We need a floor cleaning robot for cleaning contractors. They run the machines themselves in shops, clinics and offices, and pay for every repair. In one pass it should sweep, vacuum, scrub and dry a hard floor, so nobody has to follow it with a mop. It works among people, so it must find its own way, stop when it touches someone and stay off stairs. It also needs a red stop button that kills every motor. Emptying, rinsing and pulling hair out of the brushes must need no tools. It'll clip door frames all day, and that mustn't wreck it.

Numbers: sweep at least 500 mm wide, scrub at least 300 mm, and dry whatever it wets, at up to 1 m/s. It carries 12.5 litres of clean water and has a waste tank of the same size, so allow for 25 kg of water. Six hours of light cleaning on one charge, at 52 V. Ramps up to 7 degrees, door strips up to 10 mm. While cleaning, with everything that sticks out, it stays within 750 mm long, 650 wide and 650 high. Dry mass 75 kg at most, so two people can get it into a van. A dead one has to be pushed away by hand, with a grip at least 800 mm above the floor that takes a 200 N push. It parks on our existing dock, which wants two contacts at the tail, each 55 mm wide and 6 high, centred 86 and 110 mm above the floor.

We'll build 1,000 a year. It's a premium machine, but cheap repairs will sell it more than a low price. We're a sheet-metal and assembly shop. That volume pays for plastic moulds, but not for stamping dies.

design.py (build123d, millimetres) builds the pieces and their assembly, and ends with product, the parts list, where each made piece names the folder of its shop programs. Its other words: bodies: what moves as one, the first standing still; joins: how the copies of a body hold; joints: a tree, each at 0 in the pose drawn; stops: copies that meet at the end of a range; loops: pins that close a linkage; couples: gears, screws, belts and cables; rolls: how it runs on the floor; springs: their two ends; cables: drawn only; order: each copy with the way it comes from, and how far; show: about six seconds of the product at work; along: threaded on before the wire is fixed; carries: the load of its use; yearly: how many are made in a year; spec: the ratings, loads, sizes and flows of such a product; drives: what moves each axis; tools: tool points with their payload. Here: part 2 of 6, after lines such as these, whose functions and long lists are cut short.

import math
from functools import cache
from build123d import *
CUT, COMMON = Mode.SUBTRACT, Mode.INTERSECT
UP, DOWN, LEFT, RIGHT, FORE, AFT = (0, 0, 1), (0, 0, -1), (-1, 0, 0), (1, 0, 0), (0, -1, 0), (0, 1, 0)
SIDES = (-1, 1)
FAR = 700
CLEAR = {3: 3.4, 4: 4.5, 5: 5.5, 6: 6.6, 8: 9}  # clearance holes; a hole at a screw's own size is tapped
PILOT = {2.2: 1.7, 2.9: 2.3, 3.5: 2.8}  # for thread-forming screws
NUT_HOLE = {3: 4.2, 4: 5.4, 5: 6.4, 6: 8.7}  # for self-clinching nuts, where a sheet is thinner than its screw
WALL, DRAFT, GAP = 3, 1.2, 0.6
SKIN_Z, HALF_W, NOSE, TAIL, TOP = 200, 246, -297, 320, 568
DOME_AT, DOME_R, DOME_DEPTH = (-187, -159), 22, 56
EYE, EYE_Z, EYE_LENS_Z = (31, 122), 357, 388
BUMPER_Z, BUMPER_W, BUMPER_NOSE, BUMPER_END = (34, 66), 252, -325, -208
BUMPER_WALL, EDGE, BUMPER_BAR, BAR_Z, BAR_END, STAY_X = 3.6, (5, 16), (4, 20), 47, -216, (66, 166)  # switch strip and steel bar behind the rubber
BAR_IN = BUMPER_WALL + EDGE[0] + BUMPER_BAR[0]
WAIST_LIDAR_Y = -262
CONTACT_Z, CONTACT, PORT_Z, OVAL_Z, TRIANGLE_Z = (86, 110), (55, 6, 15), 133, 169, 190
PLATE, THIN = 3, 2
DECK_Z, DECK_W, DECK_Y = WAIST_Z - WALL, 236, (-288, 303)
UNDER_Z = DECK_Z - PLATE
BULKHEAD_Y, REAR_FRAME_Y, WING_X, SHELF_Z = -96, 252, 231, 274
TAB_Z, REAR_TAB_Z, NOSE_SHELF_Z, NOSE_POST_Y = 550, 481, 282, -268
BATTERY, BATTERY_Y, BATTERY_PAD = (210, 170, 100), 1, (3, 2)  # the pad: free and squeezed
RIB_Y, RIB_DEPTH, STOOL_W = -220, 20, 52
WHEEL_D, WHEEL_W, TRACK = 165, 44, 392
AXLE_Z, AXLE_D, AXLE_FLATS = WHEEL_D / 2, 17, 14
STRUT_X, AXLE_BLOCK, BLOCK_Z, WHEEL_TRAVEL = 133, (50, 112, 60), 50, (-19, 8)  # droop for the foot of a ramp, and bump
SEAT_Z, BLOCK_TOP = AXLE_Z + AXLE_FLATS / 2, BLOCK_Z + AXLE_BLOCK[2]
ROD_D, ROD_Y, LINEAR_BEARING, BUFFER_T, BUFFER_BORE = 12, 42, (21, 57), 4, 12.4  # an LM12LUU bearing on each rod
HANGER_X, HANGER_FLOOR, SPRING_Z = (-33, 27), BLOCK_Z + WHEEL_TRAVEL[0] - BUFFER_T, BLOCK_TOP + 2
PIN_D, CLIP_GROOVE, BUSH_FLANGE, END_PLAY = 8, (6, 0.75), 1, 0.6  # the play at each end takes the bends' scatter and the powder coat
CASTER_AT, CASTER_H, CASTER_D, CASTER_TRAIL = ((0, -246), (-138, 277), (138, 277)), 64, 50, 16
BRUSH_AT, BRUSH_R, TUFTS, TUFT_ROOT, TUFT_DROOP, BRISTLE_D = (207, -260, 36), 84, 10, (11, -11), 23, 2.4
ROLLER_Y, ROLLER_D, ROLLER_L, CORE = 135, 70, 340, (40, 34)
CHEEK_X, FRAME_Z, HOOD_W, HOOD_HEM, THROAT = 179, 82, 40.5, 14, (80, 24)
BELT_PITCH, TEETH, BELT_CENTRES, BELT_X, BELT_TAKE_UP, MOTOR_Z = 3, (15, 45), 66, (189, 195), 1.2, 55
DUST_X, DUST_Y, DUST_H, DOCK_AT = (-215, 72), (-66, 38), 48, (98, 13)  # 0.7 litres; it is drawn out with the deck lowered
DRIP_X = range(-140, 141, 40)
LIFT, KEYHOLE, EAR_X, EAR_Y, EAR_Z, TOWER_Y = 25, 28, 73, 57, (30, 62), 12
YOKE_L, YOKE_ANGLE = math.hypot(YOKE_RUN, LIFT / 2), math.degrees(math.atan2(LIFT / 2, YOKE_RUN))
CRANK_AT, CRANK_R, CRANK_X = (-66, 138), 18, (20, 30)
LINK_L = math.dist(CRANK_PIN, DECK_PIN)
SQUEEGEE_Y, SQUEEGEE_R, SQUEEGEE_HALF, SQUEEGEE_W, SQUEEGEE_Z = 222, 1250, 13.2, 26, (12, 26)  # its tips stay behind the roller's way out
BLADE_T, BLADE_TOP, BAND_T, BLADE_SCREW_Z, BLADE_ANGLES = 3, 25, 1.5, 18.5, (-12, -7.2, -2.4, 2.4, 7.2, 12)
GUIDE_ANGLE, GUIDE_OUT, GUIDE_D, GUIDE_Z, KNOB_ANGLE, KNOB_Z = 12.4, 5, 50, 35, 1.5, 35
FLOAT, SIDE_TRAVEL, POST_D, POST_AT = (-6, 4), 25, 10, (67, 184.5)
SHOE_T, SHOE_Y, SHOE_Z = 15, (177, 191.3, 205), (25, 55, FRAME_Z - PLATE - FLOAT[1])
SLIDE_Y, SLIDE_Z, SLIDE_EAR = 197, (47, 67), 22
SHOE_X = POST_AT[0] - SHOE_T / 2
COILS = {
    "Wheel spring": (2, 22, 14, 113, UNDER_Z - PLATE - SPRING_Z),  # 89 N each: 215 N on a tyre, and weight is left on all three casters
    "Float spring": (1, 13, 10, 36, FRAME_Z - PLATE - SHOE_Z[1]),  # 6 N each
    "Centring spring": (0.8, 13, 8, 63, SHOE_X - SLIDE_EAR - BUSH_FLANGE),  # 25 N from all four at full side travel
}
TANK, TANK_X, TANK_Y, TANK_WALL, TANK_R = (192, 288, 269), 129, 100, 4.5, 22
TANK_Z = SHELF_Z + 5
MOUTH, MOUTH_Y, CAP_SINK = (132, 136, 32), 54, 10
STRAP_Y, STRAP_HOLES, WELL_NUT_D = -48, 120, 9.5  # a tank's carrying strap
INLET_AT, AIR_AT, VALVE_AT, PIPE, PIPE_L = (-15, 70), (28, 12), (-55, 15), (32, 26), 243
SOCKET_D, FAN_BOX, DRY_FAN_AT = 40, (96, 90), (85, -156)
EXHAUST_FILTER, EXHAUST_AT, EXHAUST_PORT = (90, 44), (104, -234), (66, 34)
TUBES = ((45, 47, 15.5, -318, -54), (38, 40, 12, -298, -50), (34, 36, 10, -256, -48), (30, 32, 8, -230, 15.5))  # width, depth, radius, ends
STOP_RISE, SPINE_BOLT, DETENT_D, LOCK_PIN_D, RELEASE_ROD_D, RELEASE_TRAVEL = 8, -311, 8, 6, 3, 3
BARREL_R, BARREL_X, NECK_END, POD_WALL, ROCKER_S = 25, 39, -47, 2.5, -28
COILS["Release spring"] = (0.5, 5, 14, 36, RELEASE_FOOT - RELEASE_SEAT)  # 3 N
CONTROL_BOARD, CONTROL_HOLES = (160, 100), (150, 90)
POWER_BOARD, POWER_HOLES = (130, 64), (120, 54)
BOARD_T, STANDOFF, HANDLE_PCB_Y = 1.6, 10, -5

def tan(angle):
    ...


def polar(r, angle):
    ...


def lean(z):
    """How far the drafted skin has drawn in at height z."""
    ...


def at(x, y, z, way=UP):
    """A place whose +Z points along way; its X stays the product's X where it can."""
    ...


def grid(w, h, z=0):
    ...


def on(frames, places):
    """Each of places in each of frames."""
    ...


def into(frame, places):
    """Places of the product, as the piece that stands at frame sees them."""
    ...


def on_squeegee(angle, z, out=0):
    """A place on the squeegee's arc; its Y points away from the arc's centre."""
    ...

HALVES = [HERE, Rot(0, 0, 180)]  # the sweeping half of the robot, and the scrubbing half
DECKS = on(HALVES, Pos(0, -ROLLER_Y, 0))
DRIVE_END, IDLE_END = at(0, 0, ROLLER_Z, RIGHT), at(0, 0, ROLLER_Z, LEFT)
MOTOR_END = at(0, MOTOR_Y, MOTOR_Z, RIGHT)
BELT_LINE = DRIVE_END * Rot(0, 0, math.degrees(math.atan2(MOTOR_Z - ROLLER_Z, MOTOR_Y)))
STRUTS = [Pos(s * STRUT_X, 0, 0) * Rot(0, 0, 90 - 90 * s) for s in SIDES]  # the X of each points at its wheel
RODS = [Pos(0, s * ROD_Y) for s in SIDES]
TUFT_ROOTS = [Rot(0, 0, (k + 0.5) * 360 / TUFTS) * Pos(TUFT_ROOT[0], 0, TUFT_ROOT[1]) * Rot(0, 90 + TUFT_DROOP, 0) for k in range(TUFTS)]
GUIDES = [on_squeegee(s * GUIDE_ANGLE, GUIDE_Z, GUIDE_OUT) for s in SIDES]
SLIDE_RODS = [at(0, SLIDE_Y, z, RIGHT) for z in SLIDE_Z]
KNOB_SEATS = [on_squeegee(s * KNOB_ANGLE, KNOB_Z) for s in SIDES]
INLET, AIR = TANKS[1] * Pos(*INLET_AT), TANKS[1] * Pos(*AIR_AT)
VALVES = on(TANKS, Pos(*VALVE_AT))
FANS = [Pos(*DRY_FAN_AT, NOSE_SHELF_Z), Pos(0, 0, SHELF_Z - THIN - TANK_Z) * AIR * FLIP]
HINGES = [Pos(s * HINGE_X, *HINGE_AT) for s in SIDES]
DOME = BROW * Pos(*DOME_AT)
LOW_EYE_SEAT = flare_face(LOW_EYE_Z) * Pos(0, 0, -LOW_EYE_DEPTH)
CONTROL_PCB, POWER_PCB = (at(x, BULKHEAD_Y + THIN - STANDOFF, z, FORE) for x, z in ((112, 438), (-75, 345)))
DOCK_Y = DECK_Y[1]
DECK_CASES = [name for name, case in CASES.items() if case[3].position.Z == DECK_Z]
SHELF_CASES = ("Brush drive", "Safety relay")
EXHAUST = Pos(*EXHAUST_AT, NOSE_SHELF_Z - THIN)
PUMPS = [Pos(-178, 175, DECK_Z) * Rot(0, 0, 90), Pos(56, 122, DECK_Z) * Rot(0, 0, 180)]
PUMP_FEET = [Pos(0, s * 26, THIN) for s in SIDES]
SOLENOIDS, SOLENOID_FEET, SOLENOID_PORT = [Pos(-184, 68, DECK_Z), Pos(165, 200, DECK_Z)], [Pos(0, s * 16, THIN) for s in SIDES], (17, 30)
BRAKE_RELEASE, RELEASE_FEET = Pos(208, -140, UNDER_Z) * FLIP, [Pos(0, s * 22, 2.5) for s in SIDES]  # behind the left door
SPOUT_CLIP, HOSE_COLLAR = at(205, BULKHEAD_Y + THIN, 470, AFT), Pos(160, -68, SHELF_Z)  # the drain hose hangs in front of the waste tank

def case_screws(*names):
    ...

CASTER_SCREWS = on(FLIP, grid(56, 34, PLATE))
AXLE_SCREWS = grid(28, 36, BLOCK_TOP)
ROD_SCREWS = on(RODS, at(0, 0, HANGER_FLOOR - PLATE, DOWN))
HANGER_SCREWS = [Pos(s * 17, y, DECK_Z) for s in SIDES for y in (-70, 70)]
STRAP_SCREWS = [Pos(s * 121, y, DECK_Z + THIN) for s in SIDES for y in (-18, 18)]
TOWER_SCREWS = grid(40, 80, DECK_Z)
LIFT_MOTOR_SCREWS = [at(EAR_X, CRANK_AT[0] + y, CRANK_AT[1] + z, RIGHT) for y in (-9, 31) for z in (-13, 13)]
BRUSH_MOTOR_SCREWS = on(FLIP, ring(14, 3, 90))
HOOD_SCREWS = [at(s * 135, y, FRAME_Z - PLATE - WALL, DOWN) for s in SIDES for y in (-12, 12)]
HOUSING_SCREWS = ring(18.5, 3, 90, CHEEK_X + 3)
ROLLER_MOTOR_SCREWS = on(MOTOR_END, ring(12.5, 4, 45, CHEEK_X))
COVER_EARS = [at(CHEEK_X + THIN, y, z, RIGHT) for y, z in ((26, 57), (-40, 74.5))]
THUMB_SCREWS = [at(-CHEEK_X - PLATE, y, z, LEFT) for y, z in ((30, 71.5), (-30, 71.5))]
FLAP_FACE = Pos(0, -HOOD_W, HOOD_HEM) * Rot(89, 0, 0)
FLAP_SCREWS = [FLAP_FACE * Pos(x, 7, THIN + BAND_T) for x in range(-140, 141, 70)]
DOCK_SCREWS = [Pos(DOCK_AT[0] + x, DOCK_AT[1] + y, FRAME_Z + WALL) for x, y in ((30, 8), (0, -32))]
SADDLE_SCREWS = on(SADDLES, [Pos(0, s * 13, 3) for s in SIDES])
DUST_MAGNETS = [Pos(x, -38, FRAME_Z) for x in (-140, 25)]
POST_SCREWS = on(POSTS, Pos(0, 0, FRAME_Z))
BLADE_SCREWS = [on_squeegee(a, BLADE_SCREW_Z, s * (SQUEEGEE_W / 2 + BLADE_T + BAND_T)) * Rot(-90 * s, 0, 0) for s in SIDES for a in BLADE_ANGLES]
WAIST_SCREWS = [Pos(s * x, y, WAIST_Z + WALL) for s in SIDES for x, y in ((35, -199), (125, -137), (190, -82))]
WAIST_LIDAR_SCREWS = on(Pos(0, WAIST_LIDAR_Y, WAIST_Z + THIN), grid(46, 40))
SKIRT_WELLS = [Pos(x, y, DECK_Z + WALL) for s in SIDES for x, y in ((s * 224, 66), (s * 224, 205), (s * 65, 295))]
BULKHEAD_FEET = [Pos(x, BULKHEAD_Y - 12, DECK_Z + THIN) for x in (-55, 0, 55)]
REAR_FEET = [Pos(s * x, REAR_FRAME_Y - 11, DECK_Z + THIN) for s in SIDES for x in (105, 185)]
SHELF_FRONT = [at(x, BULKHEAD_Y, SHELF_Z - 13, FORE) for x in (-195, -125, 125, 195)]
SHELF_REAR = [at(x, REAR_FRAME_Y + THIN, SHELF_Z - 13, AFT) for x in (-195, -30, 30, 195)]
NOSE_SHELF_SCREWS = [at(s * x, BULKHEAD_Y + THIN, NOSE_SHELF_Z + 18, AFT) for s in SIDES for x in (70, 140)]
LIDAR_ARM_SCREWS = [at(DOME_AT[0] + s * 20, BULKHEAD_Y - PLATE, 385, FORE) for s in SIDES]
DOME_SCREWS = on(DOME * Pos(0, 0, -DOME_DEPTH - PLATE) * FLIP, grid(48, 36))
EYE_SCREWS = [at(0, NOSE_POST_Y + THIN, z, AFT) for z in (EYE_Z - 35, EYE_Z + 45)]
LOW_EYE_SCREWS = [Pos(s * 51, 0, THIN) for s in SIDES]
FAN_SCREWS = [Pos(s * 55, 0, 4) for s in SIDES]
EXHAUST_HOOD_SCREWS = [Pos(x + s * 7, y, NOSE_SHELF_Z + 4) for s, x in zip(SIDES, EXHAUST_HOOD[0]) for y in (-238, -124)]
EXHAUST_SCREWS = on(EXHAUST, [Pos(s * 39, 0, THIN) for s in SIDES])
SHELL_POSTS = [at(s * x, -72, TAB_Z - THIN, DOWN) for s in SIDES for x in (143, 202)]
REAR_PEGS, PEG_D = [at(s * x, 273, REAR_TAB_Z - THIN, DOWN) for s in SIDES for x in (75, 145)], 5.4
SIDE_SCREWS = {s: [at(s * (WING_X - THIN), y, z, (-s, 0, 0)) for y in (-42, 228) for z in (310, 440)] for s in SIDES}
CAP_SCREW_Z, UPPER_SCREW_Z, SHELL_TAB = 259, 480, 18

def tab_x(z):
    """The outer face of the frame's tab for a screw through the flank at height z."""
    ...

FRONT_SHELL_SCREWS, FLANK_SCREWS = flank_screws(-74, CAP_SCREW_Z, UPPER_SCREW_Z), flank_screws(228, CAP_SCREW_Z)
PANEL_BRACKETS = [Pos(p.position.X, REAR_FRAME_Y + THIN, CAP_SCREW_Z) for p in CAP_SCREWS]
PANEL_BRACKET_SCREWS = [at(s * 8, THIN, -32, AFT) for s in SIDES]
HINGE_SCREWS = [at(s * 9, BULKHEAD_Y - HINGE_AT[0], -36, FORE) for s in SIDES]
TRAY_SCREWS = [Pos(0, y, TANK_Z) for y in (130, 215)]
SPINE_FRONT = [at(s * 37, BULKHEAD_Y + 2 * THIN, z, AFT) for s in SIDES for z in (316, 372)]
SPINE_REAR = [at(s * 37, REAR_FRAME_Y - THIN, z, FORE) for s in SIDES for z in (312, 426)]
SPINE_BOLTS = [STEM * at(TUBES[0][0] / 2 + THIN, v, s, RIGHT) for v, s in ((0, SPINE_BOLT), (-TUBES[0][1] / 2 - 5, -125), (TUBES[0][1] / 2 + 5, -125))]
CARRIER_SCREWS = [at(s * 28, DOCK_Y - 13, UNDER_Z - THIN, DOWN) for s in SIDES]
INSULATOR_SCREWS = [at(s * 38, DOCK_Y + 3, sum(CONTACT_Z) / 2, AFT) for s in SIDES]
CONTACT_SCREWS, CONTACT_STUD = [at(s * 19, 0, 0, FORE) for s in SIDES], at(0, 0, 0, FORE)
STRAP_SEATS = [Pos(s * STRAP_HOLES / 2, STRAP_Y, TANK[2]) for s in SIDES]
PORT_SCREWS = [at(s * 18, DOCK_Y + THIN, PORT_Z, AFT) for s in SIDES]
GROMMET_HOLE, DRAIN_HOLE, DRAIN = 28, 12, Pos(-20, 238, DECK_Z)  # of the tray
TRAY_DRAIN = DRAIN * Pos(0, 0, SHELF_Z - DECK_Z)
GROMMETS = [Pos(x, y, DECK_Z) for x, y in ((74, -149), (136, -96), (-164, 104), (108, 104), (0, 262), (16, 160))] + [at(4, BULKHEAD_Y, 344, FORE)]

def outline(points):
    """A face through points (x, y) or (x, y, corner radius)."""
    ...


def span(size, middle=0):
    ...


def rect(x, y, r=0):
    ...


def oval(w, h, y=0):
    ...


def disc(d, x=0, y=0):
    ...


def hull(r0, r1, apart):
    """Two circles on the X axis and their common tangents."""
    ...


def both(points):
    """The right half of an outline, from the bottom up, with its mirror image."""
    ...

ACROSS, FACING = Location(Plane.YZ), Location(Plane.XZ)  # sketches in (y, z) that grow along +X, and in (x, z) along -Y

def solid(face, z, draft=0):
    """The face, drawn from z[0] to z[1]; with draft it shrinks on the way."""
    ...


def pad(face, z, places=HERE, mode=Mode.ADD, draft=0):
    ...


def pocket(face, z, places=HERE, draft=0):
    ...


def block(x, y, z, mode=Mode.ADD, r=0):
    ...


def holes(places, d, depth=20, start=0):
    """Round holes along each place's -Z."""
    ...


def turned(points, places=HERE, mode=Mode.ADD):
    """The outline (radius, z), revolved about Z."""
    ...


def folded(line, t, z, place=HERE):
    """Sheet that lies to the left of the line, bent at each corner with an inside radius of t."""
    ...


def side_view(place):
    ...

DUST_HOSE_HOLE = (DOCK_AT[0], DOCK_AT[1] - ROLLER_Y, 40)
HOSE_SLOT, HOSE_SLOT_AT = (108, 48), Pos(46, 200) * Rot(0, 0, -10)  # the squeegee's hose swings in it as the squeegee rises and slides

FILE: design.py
@cache
def make_main_deck():
    flat = DECK_W - 2 * PLATE
    with BuildPart() as deck:
        block(span(2 * flat), DECK_Y, (UNDER_Z, DECK_Z), r=42)
        folded([(DECK_W, DECK_Z - 24), (DECK_W, DECK_Z), (-DECK_W, DECK_Z), (-DECK_W, DECK_Z - 24)], PLATE, (-250, 230), FACING)
        for s in SIDES:
            block(span(WHEEL_W + 6, s * TRACK / 2), span(88), (UNDER_Z, DECK_Z), CUT, r=6)
        for x, y, d in (DUST_HOSE_HOLE, (0, WAIST_LIDAR_Y, 14)):
            holes(Pos(x, y, DECK_Z), d, PLATE)
        pocket(oval(*HOSE_SLOT), (UNDER_Z, DECK_Z), HOSE_SLOT_AT)
        holes(GROMMETS[:-1], GROMMET_HOLE, PLATE)
        holes(DRAIN, DRAIN_HOLE, PLATE)
        holes(AIR * Pos(0, 0, DECK_Z - TANK_Z), 48, PLATE)  # the wet fan blows out here, clear of the drives
        holes(on(STRUTS, HANGER_SCREWS) + STRAP_SCREWS, CLEAR[6], 6)
        holes(TOWER_SCREWS, CLEAR[5], 6)
        holes(BULKHEAD_FEET + REAR_FEET, NUT_HOLE[5], 6)
        holes(WAIST_SCREWS + SKIRT_WELLS, NUT_HOLE[4], 10)
        holes(WAIST_LIDAR_SCREWS + CARRIER_SCREWS + on(PUMPS, PUMP_FEET) + on(SOLENOIDS, SOLENOID_FEET) + on(BRAKE_RELEASE, RELEASE_FEET) + case_screws(*DECK_CASES), 3, 9)
    return deck.part


@cache
def make_cross_rib():
    """Leads the front caster's load to the deck's side flanges; its legs hold the ends of the bumper's bar."""
    x, low, leg, foot = DECK_W - PLATE - 0.3, UNDER_Z - RIB_DEPTH, BUMPER_W - BAR_IN, BAR_Z - BUMPER_BAR[1] / 2
    with BuildPart() as rib:
        pad(outline(both([(205, low, 10), (leg - 14, foot, 3), (leg, foot), (leg, low - 8, 3), (x, low - 4), (x, UNDER_Z, PLATE + 1)])), (-RIB_Y - PLATE, -RIB_Y), FACING)
    return rib.part


@cache
def make_caster_stool():
    high = UNDER_Z - CASTER_H
    with BuildPart() as stool:
        folded([(-47, high), (-47, 0), (47, 0), (47, high)], PLATE, span(STOOL_W), FACING)
        holes(CASTER_SCREWS, NUT_HOLE[6], 7)
    return stool.part


@cache
def make_brush_bracket():
    back, high = 31, UNDER_Z - BRUSH_AT[2]
    with BuildPart() as bracket:
        folded([(-21, 0), (back, 0), (back, high)], PLATE, span(42), ACROSS)
        pad(outline([(-21, -21, 20), (21, -21, 20), (21, 90), (-21, 90)]), (0, FAR), mode=COMMON)
        holes(Pos(0, 0, PLATE), 12, PLATE)
        holes(BRUSH_MOTOR_SCREWS, CLEAR[3], PLATE)
    return bracket.part


@cache
def make_camera_bracket():
    knee, foot = (side_view(LOW_EYE_SEAT * Pos(0, y)) for y in (20, -10))
    with BuildPart() as bracket:
        folded([(knee[0], UNDER_Z), knee, foot], THIN, span(116), ACROSS)
        pad(outline(both([(58, 0), (58, 100), (30, 130), (30, FAR)])), (0, FAR), FACING, COMMON)
        holes(on(LOW_EYE_SEAT, LOW_EYE_SCREWS), NUT_HOLE[3], 5)
    return bracket.part


HANGER_Y, CHEEK_Y = (79, 66), AXLE_BLOCK[1] / 2 + PLATE


@cache
def make_hanger():
    """A channel, open toward the wheel, whose flanges hold the two rods."""
    (web, tip), low = HANGER_X, HANGER_FLOOR - PLATE
    with BuildPart() as hanger:
        folded([(tip, UNDER_Z), (web, UNDER_Z), (web, low), (tip, low)], PLATE, span(2 * HANGER_Y[0]), FACING)
        pad(outline(both([(HANGER_Y[1], 0), (HANGER_Y[1], UNDER_Z - 34, 10), (HANGER_Y[0], UNDER_Z - 20, 6), (HANGER_Y[0], FAR)])), span(FAR), ACROSS, COMMON)
        pocket(rect(span(76), (low + 24, UNDER_Z - 26), 16), span(FAR), ACROSS)  # for the motor's lead and the brake's cable
        holes(on(RODS, Pos(0, 0, UNDER_Z)), ROD_D + 0.1, PLATE)
        holes(ROD_SCREWS, CLEAR[6], PLATE)
        holes(HANGER_SCREWS + into(STRUTS[1], STRAP_SCREWS[2:]), NUT_HOLE[6], 9)
    return hanger.part


@cache
def make_hanger_cheek():
    """Welded into each end of the channel."""
    web, top = HANGER_X[0] + PLATE, UNDER_Z - PLATE
    with BuildPart() as cheek:
        pad(outline([(web, HANGER_FLOOR, PLATE + 1), (8, HANGER_FLOOR), (web + 18, HANGER_FLOOR + 28, 20), (HANGER_X[1] - 5, top), (web, top, PLATE + 1)]), span(PLATE), FACING)
    return cheek.part


AXLE_CAP, BEARING_BORE = (48, 54, 20), LINEAR_BEARING[0] + 0.03  # the bearings are set in retaining compound


@cache
def make_axle_block():
    w, l, _ = AXLE_BLOCK
    with BuildPart() as part:
        block(span(w), span(l), (BLOCK_Z, BLOCK_TOP))
        block(span(w), span(AXLE_CAP[1] + 2), (BLOCK_Z, SEAT_Z), CUT)
        pocket(disc(BEARING_BORE), (BLOCK_Z, BLOCK_TOP), RODS)
        holes(AXLE_SCREWS, CLEAR[8], BLOCK_TOP - SEAT_Z)
    return part.part


@cache
def make_axle_cap():
    w, l, h = AXLE_CAP
    with BuildPart() as cap:
        block(span(w), span(l), (-h, 0), r=4)
        block(span(w), span(AXLE_D + 0.1), (0.5 - AXLE_FLATS, 0), CUT)
        holes(on(Pos(0, 0, -BLOCK_TOP), AXLE_SCREWS), 8, h)
    return cap.part


SPIGOT_D, SPIGOT_TOP = 17, UNDER_Z - PLATE - WHEEL_TRAVEL[1] - BUFFER_T - SPRING_Z  # the spigot guides the spring and carries the bump ring
SPRING_SEAT = [(BUFFER_BORE / 2, -4.8), (10, -4.8), (10.45, -4.3), (10.45, -2), (12, -2), (12, 0), (SPIGOT_D / 2, 0), (SPIGOT_D / 2, SPIGOT_TOP), (BUFFER_BORE / 2, SPIGOT_TOP)]


@cache
def make_spring_seat():
    with BuildPart() as seat:
        turned(SPRING_SEAT)
    return seat.part


@cache
def make_spring(name):
    wire, outside, _, _, fitted = COILS[name]
    with BuildPart() as spring:
        pad(disc(outside), (0, fitted))
        pocket(disc(outside - 2 * wire), (0, fitted))
    return spring.part


PIN_END = 4
YOKE_PIN, YOKE_X = EAR_X + END_PLAY, EAR_X - PLATE - BUSH_FLANGE - END_PLAY  # from the middle to each clip, and to each side of a yoke


@cache
def make_pin(half):
    r, end, groove = PIN_D / 2, half + PIN_END, half + CLIP_GROOVE[1]
    tip = [(r, half), (CLIP_GROOVE[0] / 2, half), (CLIP_GROOVE[0] / 2, groove), (r, groove), (r, end - 0.5), (r - 0.5, end), (0, end)]
    with BuildPart() as pin:
        turned(tip + [(x, -z) for x, z in reversed(tip)])
    return pin.part


BUFFER_D = 26


@cache
def make_buffer(d):
    with BuildPart() as buffer:
        pad(disc(d), (0, BUFFER_T))
        pocket(disc(BUFFER_BORE), (0, BUFFER_T))
    return buffer.part


@cache
def make_tower():
    low = EAR_Z[0] + LIFT / 2 - 11
    with BuildPart() as tower:
        folded([(EAR_X, low), (EAR_X, UNDER_Z), (-EAR_X, UNDER_Z), (-EAR_X, low)], PLATE, span(200), FACING)
        pad(outline(both([(24, low, 8), (24, 96, 10), (45, 115, 10), (86, 115, 8), (86, FAR)])), span(FAR), ACROSS, COMMON)
        holes([at(EAR_X, s * TOWER_Y, z + LIFT / 2, RIGHT) for s in SIDES for z in EAR_Z], PIN_D + 0.1, 2 * EAR_X)
        holes(on(HALVES, LIFT_MOTOR_SCREWS), CLEAR[4], PLATE)
        holes(TOWER_SCREWS, NUT_HOLE[5], 7)
    return tower.part


@cache
def make_yoke():
    x, r = YOKE_X, 9
    with BuildPart() as yoke:
        folded([(x, -r), (x, 17), (-x, 17), (-x, -r)], PLATE, (-YOKE_L + 20, -23), FACING)
        for s in SIDES:
            pad(hull(r, r, YOKE_L), (s * x, s * (x - PLATE)), ACROSS)
        holes([at(x, y, 0, RIGHT) for y in (0, YOKE_L)], 10, 2 * x)
    return yoke.part


CRANK_T, CRANK_END = CRANK_X[1] - CRANK_X[0], 9
CRANK_SET = Pos(0, 0, CRANK_T / 2) * Rot(0, -90, 0)


@cache
def make_crank():
    with BuildPart() as crank:
        pad(hull(CRANK_END, CRANK_END, CRANK_R), (0, CRANK_T))
        holes(Pos(0, 0, CRANK_T), 8.02)
        holes(Pos(CRANK_R, 0, CRANK_T), 5)
        pocket(disc(4), (0, 12), CRANK_SET)
    return crank.part


BOBBIN_R, BOBBIN_FLANGE = 5.4, 7.2
BOBBIN_HALF = [(BOBBIN_R, 1.7), (BOBBIN_FLANGE, 1.7), (BOBBIN_FLANGE, 3.2), (PIN_D / 2 + 0.05, 3.2)]


@cache
def make_link_roller():
    """Carries the deck's pin in the link's slot, which it enters by the keyhole."""
    with BuildPart() as roller:
        turned(BOBBIN_HALF + [(r, -z) for r, z in reversed(BOBBIN_HALF)])
    return roller.part


@cache
def make_lift_link():
    """The deck hangs at the slot's end. At work the crank points down, and the deck lies on the floor by its own weight, free to go 5 lower and 12 higher."""
    r = BOBBIN_R + 0.1
    with BuildPart() as link:
        pad(hull(10.5, 10.5, LINK_L), (0, PLATE))
        holes(Pos(0, 0, PLATE), 6.2)
        pocket(hull(r, r, KEYHOLE - 0.1) + disc(2 * BOBBIN_FLANGE + 0.4), (0, PLATE), Pos(LINK_L - KEYHOLE, 0))
    return link.part


STRAP_Z = DECK_Z + BATTERY[2] + BATTERY_PAD[1]


@cache
def make_battery_strap():
    x, y, high = BATTERY[0] / 2 + 1, span(BATTERY[1] + 1, BATTERY_Y), STRAP_Z
    with BuildPart() as strap:
        folded([(-x - 23, DECK_Z), (-x, DECK_Z), (-x, high), (x, high), (x, DECK_Z), (x + 23, DECK_Z)], THIN, span(56, -BATTERY_Y), FACING)
        folded([(y[0], high - 22), (y[0], high), (y[1], high), (y[1], high - 22)], THIN, span(70), ACROSS)
        holes(STRAP_SCREWS, CLEAR[6], THIN)
    return strap.part


@cache
def make_battery_pad():
    with BuildPart() as foam:
        block(span(180), span(50), (-BATTERY_PAD[0], 0), r=4)
    return foam.part


def wings(y_face, y_tip, z, x=WING_X):
    """Side flanges of a cross wall, which the shells are screwed to."""
    s = 1 if y_tip > y_face else -1
    folded([(-s * x, y_tip), (-s * x, y_face), (s * x, y_face), (s * x, y_tip)], THIN, z)


@cache
def make_bulkhead():
    y, flat, foot, neck = BULKHEAD_Y, WING_X - 2 * THIN, 72, TAB_Z - 3 * THIN
    with BuildPart() as wall:
        edge = [(foot, DECK_Z + 6), (foot, 190, 4), (100, 222, 10), (flat, 222, 6), (flat, 520, 10), (213, neck), (132, neck), (124, 505, 8)]
        pad(outline(both(edge)), (-y - THIN, -y), FACING)
        folded([(y - 22, DECK_Z), (y + THIN, DECK_Z), (y + THIN, 180)], THIN, span(2 * foot), ACROSS)
        wings(y, -32, (295, 455))
        for z in (CAP_SCREW_Z, UPPER_SCREW_Z):
            wings(y, -64, span(SHELL_TAB, z), tab_x(z))
        for post in SHELL_POSTS:
            folded([(-64, TAB_Z), (y, TAB_Z), (y, 530)], THIN, span(18, post.position.X), ACROSS)
        holes(BULKHEAD_FEET, CLEAR[5], THIN)
        holes(GROMMETS[-1], GROMMET_HOLE, THIN)
        holes(SHELF_FRONT + NOSE_SHELF_SCREWS + on(HINGES, HINGE_SCREWS), CLEAR[4], THIN)
        holes([p for s in SIDES for p in SIDE_SCREWS[s][:2]], 4.1, THIN)
        holes(LIDAR_ARM_SCREWS + FRONT_SHELL_SCREWS + case_screws("Computer") + [SPOUT_CLIP], NUT_HOLE[4], 6)
        holes(SPINE_FRONT, NUT_HOLE[5], 5)
        holes(on(CONTROL_PCB, grid(*CONTROL_HOLES)) + on(POWER_PCB, grid(*POWER_HOLES)), NUT_HOLE[3], STANDOFF)
    return wall.part


@cache
def make_rear_frame():
    y, flat, neck = REAR_FRAME_Y + THIN, WING_X - 2 * THIN, REAR_TAB_Z - 3 * THIN
    with BuildPart() as wall:
        edge = [(0, 235), (60, 235, 12), (85, 190, 6), (85, DECK_Z + 6), (200, DECK_Z + 6), (200, 222, 6), (flat, 246, 6), (flat, neck, 12), (48, neck, 4), (38, 448, 6)]
        pad(outline(both(edge)), (-y, -REAR_FRAME_Y), FACING)
        wings(y, 217, (295, 455))
        wings(y, 217, span(SHELL_TAB, CAP_SCREW_Z), tab_x(CAP_SCREW_Z))
        for s in SIDES:
            folded([(y - 24, DECK_Z), (y, DECK_Z), (y, 185)], THIN, (s * 85, s * 200), ACROSS)
            folded([(284, REAR_TAB_Z), (REAR_FRAME_Y, REAR_TAB_Z), (REAR_FRAME_Y, 460)], THIN, (s * 60, s * 160), ACROSS)
            pocket(rect(span(120, s * 108), (310, 440), 15), (-y, -REAR_FRAME_Y), FACING)
        holes(REAR_FEET, CLEAR[5], THIN)
        holes(SHELF_REAR, CLEAR[4], THIN)
        holes([p for s in SIDES for p in SIDE_SCREWS[s][2:]], 4.1, THIN)
        holes(REAR_PEGS, PEG_D + 0.5, THIN)
        holes(on(PANEL_BRACKETS, PANEL_BRACKET_SCREWS) + FLANK_SCREWS, NUT_HOLE[4], 6)
        holes(SPINE_REAR, NUT_HOLE[5], 5)
    return wall.part


BRACKET_REACH = TAIL - WALL - lean(CAP_SCREW_Z + 9) - REAR_FRAME_Y - THIN
BRACKET_TIP = at(0, BRACKET_REACH, 0, AFT)


@cache
def make_panel_bracket():
    with BuildPart() as bracket:
        folded([(BRACKET_REACH - THIN, 9), (BRACKET_REACH - THIN, -12), (0, -12), (0, -40)], THIN, span(30), ACROSS)
        holes(PANEL_BRACKET_SCREWS, CLEAR[4], THIN)
        holes(BRACKET_TIP, NUT_HOLE[4], THIN)
    return bracket.part


def tank_ports(z, valve_d):
    """Holes under the tanks, for the sockets of their pipes and valves."""
    lift = Pos(0, 0, z - TANK_Z)
    holes(on(lift, [INLET, AIR]), SOCKET_D, 6)
    holes(on(lift, VALVES), valve_d, 6)


@cache
def make_tank_shelf():
    y, low, x = (BULKHEAD_Y + THIN, REAR_FRAME_Y), SHELF_Z - 21, 228
    with BuildPart() as shelf:
        folded([(y[1], low), (y[1], SHELF_Z), (y[0], SHELF_Z), (y[0], low)], THIN, span(2 * x - 16), ACROSS)
        folded([(x, low), (x, SHELF_Z), (-x, SHELF_Z), (-x, low)], THIN, (8 - y[1], -8 - y[0]), FACING)
        for w, l in ((BATTERY[0] + 26, BATTERY[1] + 8), (BATTERY[0] + 56, 66)):  # the tray roofs this hatch; the battery lifts out through it once the spines, with the handle, and the tray are unscrewed
            block(span(w), span(l, BATTERY_Y), (SHELF_Z - THIN, SHELF_Z), CUT, r=8)
        tank_ports(SHELF_Z, 22.3)
        holes(TRAY_DRAIN, 9, THIN)
        holes(HOSE_COLLAR, 14, THIN)
        holes(SHELF_FRONT + SHELF_REAR + on(FANS[1], FAN_SCREWS) + TRAY_SCREWS, NUT_HOLE[4], 7)
    return shelf.part


@cache
def make_nose_shelf():
    low, x = NOSE_SHELF_Z - THIN, 174
    with BuildPart() as shelf:
        folded([(NOSE_POST_Y + 6, low), (BULKHEAD_Y, low), (BULKHEAD_Y, low + 29)], THIN, span(2 * x - 12), ACROSS)
        folded([(NOSE_POST_Y, EYE_Z + 56), (NOSE_POST_Y, low), (-200, low)], THIN, span(56), ACROSS)
        folded([(x, low - 18), (x, NOSE_SHELF_Z), (-x, NOSE_SHELF_Z), (-x, low - 18)], THIN, (8 - BULKHEAD_Y, -6 - NOSE_POST_Y), FACING)
        holes(FANS[0], SOCKET_D, THIN)
        block((-120, 0), (-156, -112), (low, NOSE_SHELF_Z), CUT, r=12)  # the loom's way
        pocket(rect(*map(span, EXHAUST_PORT), 5), (0, THIN), EXHAUST)
        holes(EXHAUST_SCREWS, CLEAR[4], THIN)
        holes(EYE_SCREWS, CLEAR[3], THIN)
        holes(at(0, NOSE_POST_Y + THIN, EYE_Z, AFT), 12, THIN)
        holes(NOSE_SHELF_SCREWS + on(FANS[0], FAN_SCREWS) + EXHAUST_HOOD_SCREWS + case_screws(*SHELF_CASES), NUT_HOLE[4], 7)
    return shelf.part


@cache
def make_lidar_arm():
    toe, knee = (side_view(DOME * Pos(0, y, -DOME_DEPTH)) for y in (-33, 40))
    with BuildPart() as arm:
        folded([(BULKHEAD_Y, 374), (BULKHEAD_Y, knee[1]), knee, toe], PLATE, span(64, DOME_AT[0]), ACROSS)
        holes(LIDAR_ARM_SCREWS, CLEAR[4], PLATE)
        holes(DOME_SCREWS, CLEAR[3], PLATE)
        holes(DOME * Pos(0, 0, -DOME_DEPTH), 14, PLATE)
    return arm.part


@cache
def make_spine(side):
    """One of the two trusses that carry the handle's sleeve, from the bulkhead to the rear frame."""
    x, front, rear = TUBES[0][0] / 2, BULKHEAD_Y + THIN, REAR_FRAME_Y
    edge = [(front, 304), (50, 304, 20), (72, 286, 10), (128, 286, 10), (146, 298, 20), (rear, 298), (rear, 440), (240, 440, 10), (186, 484, 12), (-70, 384, 20), (front, 384)]
    with BuildPart() as spine:
        folded([(x + 24, rear), (x, rear), (x, front), (x + 24, front)], THIN, (0, FAR))
        pad(outline(edge), span(FAR), ACROSS, COMMON)
        pocket(outline([(-62, 324, 10), (70, 324, 10), (165, 452, 10), (-62, 364, 10)]), span(FAR), ACROSS)
        pocket(outline([(135, 318, 10), (224, 318, 10), (224, 415, 10)]), span(FAR), ACROSS)
        holes(SPINE_BOLTS + SPINE_FRONT + SPINE_REAR, CLEAR[5], THIN)
        if side < 0:
            mirror(about=Plane.YZ, mode=Mode.REPLACE)
    return spine.part


@cache
def make_dock_carrier():
    with BuildPart() as carrier:
        folded([(DOCK_Y, 72), (DOCK_Y, UNDER_Z), (DOCK_Y - 22, UNDER_Z)], THIN, span(90), ACROSS)
        pocket(rect(span(52), (CONTACT_Z[0] - 8, CONTACT_Z[1] + 7), 4), (-DOCK_Y, THIN - DOCK_Y), FACING)
        holes(at(0, DOCK_Y, PORT_Z, AFT), 20.4, THIN)
        holes(CARRIER_SCREWS, CLEAR[3], THIN)
        holes(INSULATOR_SCREWS + PORT_SCREWS, NUT_HOLE[3], 6)
    return carrier.part


CONTACTS = [Pos(0, DOCK_Y + 3, z) for z in CONTACT_Z]
CONTACT_FIXINGS = on(on(CONTACTS, Pos(0, -3, 0)), CONTACT_SCREWS)
CONTACT_TERMINALS, LUG_T, LUG_BARREL, LUG_WINDOW = on(CONTACTS, CONTACT_STUD), 0.8, (6, 0, 12), (19, 9)


@cache
def make_insulator():
    with BuildPart() as plate:
        pad(rect(span(90), (CONTACT_Z[0] - 10, CONTACT_Z[1] + 8), 4), (-DOCK_Y - 3, -DOCK_Y), FACING)
        holes(INSULATOR_SCREWS + CONTACT_FIXINGS, CLEAR[3], 3)
        pocket(oval(*LUG_WINDOW), (0, 3), CONTACT_TERMINALS)  # each lug lies on the bare brass, with no plastic under its screw
    return plate.part


@cache
def make_dock_contact():
    l, h, depth = CONTACT
    with BuildPart() as contact:
        pad(rect(span(l), span(h), 2), (0, -depth), FACING)
        holes([*CONTACT_SCREWS, CONTACT_STUD], 3, 7)
    return contact.part


# Cleaning decks
ARCH_R = ROLLER_D / 2 + 2
HOUSING_D = 28

@cache
def make_deck_frame():
    back, low = HOOD_W + 3.5, EAR_Z[0] - 10
    with BuildPart() as frame:
        folded([(CHEEK_X, 0), (CHEEK_X, FRAME_Z), (-CHEEK_X, FRAME_Z), (-CHEEK_X, 0)], PLATE, span(200), FACING)
        pad(outline([(-93, FAR), (-93, 42, 6), (-80, 31, 6), (-44, 31, 6), (-24, 10, 6), (26, 10, 8), (HOOD_W, 24, 8), (HOOD_W, FAR)]), span(FAR), ACROSS, COMMON)
        block(span(310), (-FAR, -68), (0, FAR), CUT, r=10)
        block(span(250), (back - 2 * PLATE, FAR), (0, FAR), CUT, r=2)
        folded([(back, low), (back, FRAME_Z), (20, FRAME_Z)], PLATE, span(2 * (EAR_X - 2 * PLATE)), ACROSS)
        folded([(-EAR_X, EAR_Y + 10), (-EAR_X, back - PLATE), (EAR_X, back - PLATE), (EAR_X, EAR_Y + 10)], PLATE, (low, EAR_Z[1] + 10))
        holes([at(EAR_X, EAR_Y, z, RIGHT) for z in EAR_Z], PIN_D + 0.1, 2 * EAR_X)
        pocket(oval(THROAT[0] + 6, THROAT[1] + 6), (FRAME_Z, FRAME_Z - PLATE))
        holes([Pos(x, 0, FRAME_Z) for x in DRIP_X if abs(x) > THROAT[0] / 2], 6.6, PLATE)
        pocket(disc(HOUSING_D + 0.2), (CHEEK_X - PLATE, CHEEK_X), DRIVE_END)
        pocket(rect(span(2 * ARCH_R), (-FAR, ARCH_R), ARCH_R), (CHEEK_X - PLATE, CHEEK_X), IDLE_END)
        block((-CHEEK_X, PLATE - CHEEK_X), (0, FAR), (0, 52), CUT)
        pocket(oval(16.2 + BELT_TAKE_UP, 16.2), (CHEEK_X - PLATE, CHEEK_X), MOTOR_END)  # the motor slides to tension the belt
        pocket(oval(CLEAR[3] + BELT_TAKE_UP, CLEAR[3]), (0, -PLATE), ROLLER_MOTOR_SCREWS)
        holes(on(DRIVE_END, HOUSING_SCREWS) + COVER_EARS + HOOD_SCREWS + DOCK_SCREWS + SADDLE_SCREWS, 3, 6)
        holes(THUMB_SCREWS, NUT_HOLE[4], 6)
        holes(into(DECKS[1], POST_SCREWS), CLEAR[6], PLATE)
    return frame.part


IDLE_SHIFT = Pos(0, 0, PLATE)  # the idle cartridge stands on its own plate


@cache
def make_idle_plate():
    with BuildPart() as plate:
        pad(outline(both([(24, 10, 8), (ARCH_R - 0.5, 24, 8), (ARCH_R - 0.5, 79, 6)])), (-CHEEK_X - PLATE, -CHEEK_X), ACROSS)
        pocket(disc(HOUSING_D + 0.2), (0, FAR), IDLE_END)
        holes(on(IDLE_END * IDLE_SHIFT, HOUSING_SCREWS), 3, 7)
        holes(THUMB_SCREWS, CLEAR[4], PLATE)
    return plate.part


def hood_body(inset):
    top, w = FRAME_Z - PLATE - inset, HOOD_W - inset
    narrow = w - (top - HOOD_HEM) * tan(1)
    section = outline(both([(w + inset * tan(1), HOOD_HEM - inset), (narrow, top, 18 - inset)]))
    return ACROSS * solid(section, span(2 * (CHEEK_X - 2 * PLATE - 0.2) + 2 * inset))


@cache
def make_hood(wet):
    top = FRAME_Z - PLATE
    with BuildPart() as hood:
        add(hood_body(0))
        add(hood_body(WALL), mode=CUT)
        holes(HOOD_SCREWS, CLEAR[3], WALL)
        holes(SADDLE_SCREWS if wet else DOCK_SCREWS, 5, WALL + PLATE + 1)  # dimples clear the tips of the screws above
        if wet:
            holes([Pos(x, 0, top) for x in DRIP_X], 5, WALL)
        else:
            pad(oval(THROAT[0] + 5, THROAT[1] + 5), (top, FRAME_Z + 3), draft=1)
            pocket(oval(*THROAT), (top - WALL, FRAME_Z + 3), draft=1)
            holes(FLAP_SCREWS, CLEAR[3], 8)
    return hood.part


# The lip's section, seen from the middle of the hood's rear hem, which it straddles
LIP_SEAT = Pos(0, HOOD_W - WALL / 2, HOOD_HEM) * Rot(1, 0, 0)
LIP = both([(1, 0.3 - HOOD_HEM), (1, -4), (3, -2), (3, 5), (WALL / 2, 5), (WALL / 2, 0)])


@cache
def make_hood_lip():
    """Shuts the sweeping hood behind the roller, so that what the bristles throw stays in the air stream."""
    with BuildPart() as lip:
        pad(outline(LIP), span(ROLLER_L), ACROSS)
    return lip.part


FLAP_L, FLAP_PITCH = 346, 6


@cache
def make_sweep_flap():
    low = 0.3 - HOOD_HEM
    with BuildPart() as flap:
        block(span(FLAP_L), (low, 14), (0, THIN))
        count = FLAP_L // FLAP_PITCH
        pocket(rect(span(2), (low, low + 6)), (0, THIN), [Pos((k - (count - 1) / 2) * FLAP_PITCH, 0) for k in range(count)])
        holes(into(FLAP_FACE, FLAP_SCREWS), CLEAR[3])
    return flap.part


@cache
def make_flap_strip():
    with BuildPart() as strip:
        block(span(FLAP_L), (0, 14), (THIN, THIN + BAND_T), r=2)
        holes(into(FLAP_FACE, FLAP_SCREWS), CLEAR[3])
    return strip.part


# The bearing cartridge: z runs along the roller from its middle
BEARING_Z = (CHEEK_X - 13, CHEEK_X - 6)
BEARING_SEAT = 21.99  # M7 for a 608 bearing
HOUSING = [(11.5, CHEEK_X - 19), (HOUSING_D / 2 - 0.5, CHEEK_X - 19), (HOUSING_D / 2, CHEEK_X - 18.5), (HOUSING_D / 2, CHEEK_X), (23, CHEEK_X), (23, CHEEK_X + 3), (9, CHEEK_X + 3), (9, CHEEK_X + 1), (BEARING_SEAT / 2, CHEEK_X + 1), (BEARING_SEAT / 2, CHEEK_X - 18.5)]
DOG, DOG_Z = 10, (142, 156)
SHAFT_ENDS = {"drive": BELT_X[1] + 2, "idle": CHEEK_X + 7}
SHAFT_CLIP_Z, SHAFT_FLAT_Z = CHEEK_X + 3.5, CHEEK_X + 5


@cache
def make_bearing_housing():
    with BuildPart() as housing:
        turned(HOUSING)
        holes(HOUSING_SCREWS, CLEAR[3], 3)
    return housing.part


@cache
def make_roller_shaft(kind):
    end, groove = SHAFT_ENDS[kind], SHAFT_CLIP_Z
    with BuildPart() as shaft:
        turned([(0, DOG_Z[0]), (5, DOG_Z[0]), (6, DOG_Z[0] + 1), (6, BEARING_Z[0]), (4, BEARING_Z[0]), (4, groove), (3, groove), (3, groove + CLIP_GROOVE[1]), (4, groove + CLIP_GROOVE[1]), (4, end - 0.5), (3.5, end), (0, end)])
        pocket(disc(14) - hexagon(DOG), DOG_Z)
        if kind == "drive":
            block((3.5, 5), span(10), (SHAFT_FLAT_Z, end), CUT)
    return shaft.part


def hexagon(across):
    return outline([polar(across / math.sqrt(3), 60 * k) for k in range(6)])


@cache
def make_roller_core():
    with BuildPart() as core:
        pad(disc(CORE[0]), span(ROLLER_L + 4))
        pocket(disc(CORE[1]), span(ROLLER_L + 4))
    return core.part


HUB_Z = (DOG_Z[0] - 3, DOG_Z[1] - 0.3)


@cache
def make_roller_hub():
    low, high = HUB_Z
    with BuildPart() as hub:
        pad(disc(CORE[1] - 0.05), (low, high), draft=0.7)
        pocket(disc(CORE[1] - 5), (high, low + 2.5), draft=1)
        pad(disc(17), (low, high), draft=1)
        pad(rect((7, CORE[1] / 2 - 1.5), span(2)), (low, high - 3), [Rot(0, 0, 30 + 60 * k) for k in range(6)], draft=1)
        pocket(hexagon(DOG + 0.27), (high, low + 2.5), draft=0.7)  # the dog's tip is a push fit in the taper
    return hub.part


COVER_R, COVER_TOP = (27.5, 18.5), BELT_X[1] + 6


@cache
def cover_body(inset):
    with BuildPart() as body:
        pad(hull(COVER_R[0] - inset, COVER_R[1] - inset, BELT_CENTRES), (CHEEK_X - inset, COVER_TOP - inset), draft=1)
        fillet(body.faces().sort_by(Axis.Z)[-1].edges(), 3 - inset)
    return body.solid()


@cache
def make_belt_cover():
    screws = into(BELT_LINE, COVER_EARS)
    with BuildPart() as cover:
        add(cover_body(0))
        for screw in screws:
            toward = math.degrees(math.atan2(-screw.position.Y, -min(0, screw.position.X)))
            pad(hull(4.5, 7, 9), (CHEEK_X, CHEEK_X + THIN), Pos(screw.position.X, screw.position.Y) * Rot(0, 0, toward))
        add(cover_body(2), mode=CUT)
        holes(screws, CLEAR[3], THIN)
    return cover.part


DUST_WALL, DUST_TOP, DUST_PORT_Z, FILTER_X = 2.5, FRAME_Z + DUST_H, FRAME_Z + 21, (47, 64)


def dust_plan(less=0):
    return rect((DUST_X[0] + less, DUST_X[1] - less), (DUST_Y[0] + less, DUST_Y[1] - less), max(7 - less, 1))


DUST_PORT = Pos(DUST_X[1] - (DUST_TOP - DUST_PORT_Z) * tan(1), DOCK_AT[1], DUST_PORT_Z) * Rot(0, 91, 0)
DAM_Z = FRAME_Z + 34


@cache
def make_dust_box():
    with BuildPart() as box:
        pad(dust_plan(), (DUST_TOP, FRAME_Z), draft=1)
        pocket(dust_plan(DUST_WALL), (DUST_TOP, FRAME_Z + DUST_WALL), draft=1)
        pad(oval(THROAT[0] + 11, THROAT[1] + 11), (FRAME_Z, DAM_Z), draft=1)
        pocket(oval(THROAT[0] + 6, THROAT[1] + 6), (FRAME_Z, DAM_Z), draft=1)
        guides = [Pos(FILTER_X[0] - 1.3, y) for y in (DUST_Y[0] + 4.8, DUST_Y[1] - 4.8)] + [Pos(FILTER_X[1] + 3.1, y) * Rot(0, 0, 90) for y in (-48, -8)]
        pad(rect(span(2.4), span(6)), (FRAME_Z + 1, DUST_TOP - 6), guides, draft=0.6)  # the filter slides in between these
        pad(disc(10.5), (0, 5), DUST_MAGNETS, draft=1)
        pocket(disc(6.1), (0, 3), DUST_MAGNETS)
        pad(disc(6.3), (0, -2), [Pos(x, 0, FRAME_Z) for x in DRIP_X[:3:2]], draft=5)  # these drop into the frame and keep the gasket squeezed
        pocket(disc(6), (0, 0.8), [Pos(p.position.X, p.position.Y, FRAME_Z) for p in HOOD_SCREWS[:2]], draft=5)  # room for the screws' tips
        pad(rect((DUST_X[0] - 14, DUST_X[0] + 2), span(44, -30), 1.5), (DUST_TOP - DUST_WALL, DUST_TOP))  # pull tab
        holes(DUST_PORT, 25, 4, 1)
    return box.part


@cache
def make_dust_lip():
    with BuildPart() as lip:
        pad(oval(THROAT[0] + 10, THROAT[1] + 10), (0, 1))
        for s in SIDES:  # the air lifts the two tongues, and they fall shut on the dirt
            pocket(outline([(s * 34, -11), (s * 36, -11), (s * 36, 11), (s * 34, 11)]), (0, 1))
        block(span(70), span(2), (0, 1), CUT)
    return lip.part


@cache
def make_dust_lid():
    with BuildPart() as lid:
        pad(dust_plan(), (DUST_TOP, DUST_TOP + DUST_WALL))
        pad(dust_plan(DUST_WALL - 0.03), (DUST_TOP, DUST_TOP - 5), draft=1)
        pocket(dust_plan(DUST_WALL + 2), (DUST_TOP - 5, DUST_TOP), draft=1)
        pad(rect((DUST_X[0] - 10, DUST_X[0] + 5), span(24, 14), 5), (DUST_TOP, DUST_TOP + DUST_WALL))  # for the thumb
    return lid.part


DOCK_GAP, GASKET_T = 2.8, 4
DOCK_FACE, DOCK_TOP, HOSE = DUST_X[1] - DUST_H * tan(1) + DOCK_GAP, FRAME_Z + 40, (29, 25)


def dock_body(inset):
    return solid(rect((DOCK_FACE + inset, DOCK_AT[0] + 23 - inset), span(48 - 2 * inset, DOCK_AT[1]), 5 - inset), (FRAME_Z, DOCK_TOP - inset), 1)


def dock_mouth():
    return ACROSS * solid(outline(both([(14, FRAME_Z - 1), (13, DUST_PORT_Z + 13, 8)])).moved(Pos(DOCK_AT[1], 0)), (DOCK_FACE - 30, DOCK_FACE + 5))


@cache
def make_dust_dock():
    with BuildPart() as dock:
        add(dock_body(0))
        for screw, turn in zip(DOCK_SCREWS, (180, 90)):
            pad(hull(6, 7, 9), (-WALL, 0), screw * Rot(0, 0, turn))
        pad(disc(HOSE[0]), (DOCK_TOP, DOCK_TOP + 16), Pos(*DOCK_AT), draft=1)
        add(dock_body(2.5), mode=CUT)
        pocket(disc(HOSE[1] - 0.5), (DOCK_TOP - 3, DOCK_TOP + 16), Pos(*DOCK_AT), draft=1)
        add(dock_mouth(), mode=CUT)
        holes(DOCK_SCREWS, CLEAR[3], WALL)
    return dock.part


@cache
def make_dock_gasket():
    with BuildPart() as gasket:
        block((-18, 20.5), span(38), (DOCK_GAP - GASKET_T, DOCK_GAP), r=3)
        holes(Pos(0, 0, DOCK_GAP), 25)
    return gasket.part


DRIP_BAR, DRIP_HOLE = (10, 8, 336), 0.8  # small enough for the bar to run full at 0.2 litres a minute


@cache
def make_drip_bar():
    with BuildPart() as bar:
        pad(disc(DRIP_BAR[0]), span(DRIP_BAR[2]), ACROSS)
        pocket(disc(DRIP_BAR[1]), span(DRIP_BAR[2]), ACROSS)
        holes([Pos(x, 0, 0) for x in DRIP_X], DRIP_HOLE)
    return bar.part


# Squeegee
ARC_CENTRE = Pos(0, SQUEEGEE_Y - SQUEEGEE_R)


def arc(section, half):
    """The section (outward, z) swept along the squeegee's arc."""
    face = Rot(0, 0, 90 - half) * FACING * outline([(SQUEEGEE_R + p[0], *p[1:]) for p in section])
    return ARC_CENTRE * Solid.revolve(face, 2 * half, Axis.Z)


def channel(inset):
    w, (low, high) = SQUEEGEE_W / 2 - inset, SQUEEGEE_Z
    body = arc(both([(w, low - inset), (w - 0.2, high - inset)]), SQUEEGEE_HALF + 1)
    for s in SIDES:
        body -= on_squeegee(s * SQUEEGEE_HALF, low) * Rot(0, 89 * s, 0) * solid(disc(100), (-inset, 30))
    return body


def blade_ribs():
    """Inside the channel, behind each blade screw: they give its thread two diameters."""
    seats = [on_squeegee(a, 0, s * (SQUEEGEE_W / 2 - WALL - 1)) for s in SIDES for a in BLADE_ANGLES]
    return [seat * solid(rect(span(6), span(5.4), 1), (SQUEEGEE_Z[1] - 2, BLADE_SCREW_Z - 4), 1) for seat in seats]


@cache
def make_squeegee_frame():
    top, port = SQUEEGEE_Z[1], Pos(0, SQUEEGEE_Y)
    with BuildPart() as frame:
        add(channel(0))
        pad(rect(span(30), span(24.6, -GUIDE_OUT), 5), (top - GUIDE_Z, 0), GUIDES, draft=1)
        pocket(rect(span(24), span(18.6, -GUIDE_OUT), 2), (0, top - GUIDE_Z), GUIDES, draft=1)
        pad(disc(13), (top - GUIDE_Z, 0), GUIDES, draft=1)
        pad(disc(13), (top - KNOB_Z, 0), KNOB_SEATS, draft=1)
        turned([(0, top - 1), (12.6, top - 1), (12.2, top + 32), (0, top + 32)], port)
        add(channel(WALL), mode=CUT)
        add(blade_ribs())
        turned([(0, top - 4), (9.8, top - 4), (9.4, top + 33), (0, top + 33)], port, CUT)
        holes(GUIDES + KNOB_SEATS, 7, 9)
        holes(BLADE_SCREWS, PILOT[2.9], 13)
    return frame.part


BLADE_HALF, BAND_HALF, BLADE_NOTCHES = 12.95, 13.1, range(-11, 12, 2)


@cache
def make_blade(side):
    near, far = side * SQUEEGEE_W / 2, side * (SQUEEGEE_W / 2 + BLADE_T)
    with BuildPart() as blade:
        add(arc([(near, 0), (far, 0), (far, BLADE_TOP), (near, BLADE_TOP)], BLADE_HALF))
        holes(BLADE_SCREWS, 3.2, 6)
        if side < 0:  # the leading blade lets the water in
            pocket(rect(span(5), span(60)), (0, 5), [on_squeegee(a, 0) for a in BLADE_NOTCHES])
    return blade.part


@cache
def make_blade_band(side):
    near, far = (side * (SQUEEGEE_W / 2 + BLADE_T + t) for t in (0, BAND_T))
    with BuildPart() as band:
        add(arc([(near, SQUEEGEE_Z[0]), (far, SQUEEGEE_Z[0]), (far, BLADE_TOP), (near, BLADE_TOP)], BAND_HALF))
        holes(BLADE_SCREWS, 3.2, 3, 1)
    return band.part


@cache
def make_squeegee_bracket():
    """Rides on the two rods by its ears."""
    ear, top, neck, stop = span(15, SLIDE_Y), SLIDE_Z[1] + 7.5, SLIDE_EAR - 2 * PLATE, SHOE_X - SIDE_TRAVEL
    front, rear, knob = SHOE_Y[0] + 1.5, SQUEEGEE_Y + 12, KNOB_SEATS[1].position
    with BuildPart() as bracket:
        folded([(-SLIDE_EAR, top), (-SLIDE_EAR, KNOB_Z), (SLIDE_EAR, KNOB_Z), (SLIDE_EAR, top)], PLATE, (-ear[1], -ear[0]), FACING)
        plan = [(stop, front, 2), (stop, ear[0] - PLATE, 2), (neck, ear[0] - PLATE), (neck, ear[1] + PLATE), (knob.X + 11, ear[1] + PLATE, 4), (knob.X + 11, rear, 4)]
        pad(outline(both(plan)), (KNOB_Z, KNOB_Z + PLATE))
        for x, w in ((0, 26.4), (-knob.X, CLEAR[6]), (knob.X, CLEAR[6])):  # open to the rear: the squeegee pulls out at about 100 N on a tip
            block(span(w, x), ((knob.Y if x else SQUEEGEE_Y) - w / 2, FAR), (0, FAR), CUT, r=w / 2)
        pocket(disc(10), span(2 * SLIDE_EAR), SLIDE_RODS)
    return bracket.part


SHOE_BORE, SLIDE_SEAT = POST_D + 0.3, PIN_D - 0.09  # the play on the posts lets the squeegee rock half a degree


@cache
def make_float_shoe():
    (front, step, rear), (low, seat, top) = SHOE_Y, SHOE_Z
    with BuildPart() as shoe:
        pad(outline([(front, low), (step + 2, low), (rear, SLIDE_Z[0] - 8), (rear, top, 3), (step, top), (step, seat), (front, seat)]), span(SHOE_T), ACROSS)
        pocket(disc(SLIDE_SEAT), span(SHOE_T), SLIDE_RODS)
        pocket(disc(SHOE_BORE, 0, POST_AT[1]), (low, seat))
    return shoe.part


SLIDE_L, RELEASE_ROD = 2 * POST_AT[0] + SHOE_T - 1, (TUBES[3][3] + STOP_RISE + 2, BARREL_R + 1)


@cache
def make_rod(d, ends):
    with BuildPart() as rod:
        pad(disc(d), ends)
    return rod.part


GUIDE = [(4.06, 0), (GUIDE_D / 2 - 2, 0), (GUIDE_D / 2, 2), (GUIDE_D / 2, 12), (GUIDE_D / 2 - 2, 14), (7, 14), (7, 7.6), (4.06, 7.6)]


@cache
def make_guide_roller():
    with BuildPart() as roller:
        turned(GUIDE)
    return roller.part


BRUSH_HUB = [(3.02, -3), (18, -3), (20, -5), (20, -19), (18, -21), (3.02, -21)]
BRUSH_SET = Pos(0, 0, -7) * Rot(0, 90, 0)
TUFT_HOLE, TUFT_SUMP = 4.1, 1  # the sump under each tuft takes the epoxy


@cache
def make_brush_hub():
    with BuildPart() as hub:
        turned(BRUSH_HUB)
        pocket(disc(TUFT_HOLE), (-TUFT_SUMP, 12), TUFT_ROOTS)
        pocket(disc(3), (0, 22), BRUSH_SET)
    return hub.part


# Tanks and air
TANK_GROOVES = (-50, 50)


@cache
def tank_body(inset=0):
    w, l, h = TANK
    with BuildPart() as body:
        block(span(w - 2 * inset), span(l - 2 * inset), (inset, h - inset))
        fillet(body.edges(), TANK_R - inset)
        pocket(disc(40 + 2 * inset), (-1, h + 1), [Pos(s * (w / 2 + 14), y) for s in SIDES for y in TANK_GROOVES])
    return body.solid()


def mouth(less=0):
    return rect(span(MOUTH[0] - 2 * less), span(MOUTH[1] - 2 * less, MOUTH_Y), max(MOUTH[2] - less, 2))


VALVE_HOLE, VENT_AT, VENT_D, RELIEF_D = 16.2, (0, -100), 3, 16


@cache
def make_tank(waste):
    with BuildPart() as tank:
        add(tank_body())
        add(tank_body(TANK_WALL), mode=CUT)
        pocket(mouth(), (TANK[2] - 10, TANK[2]))
        pocket(disc(VALVE_HOLE), (0, 10), Pos(*VALVE_AT))
        if waste:
            pocket(disc(PIPE[0] + 0.1), (0, 10), [Pos(*INLET_AT), Pos(*AIR_AT)])
        holes(Pos(*VENT_AT, TANK[2]), RELIEF_D if waste else VENT_D, 10)  # for the relief valve, or to let air in as the pump draws
        holes(STRAP_SEATS, WELL_NUT_D, 10)
    return tank.part
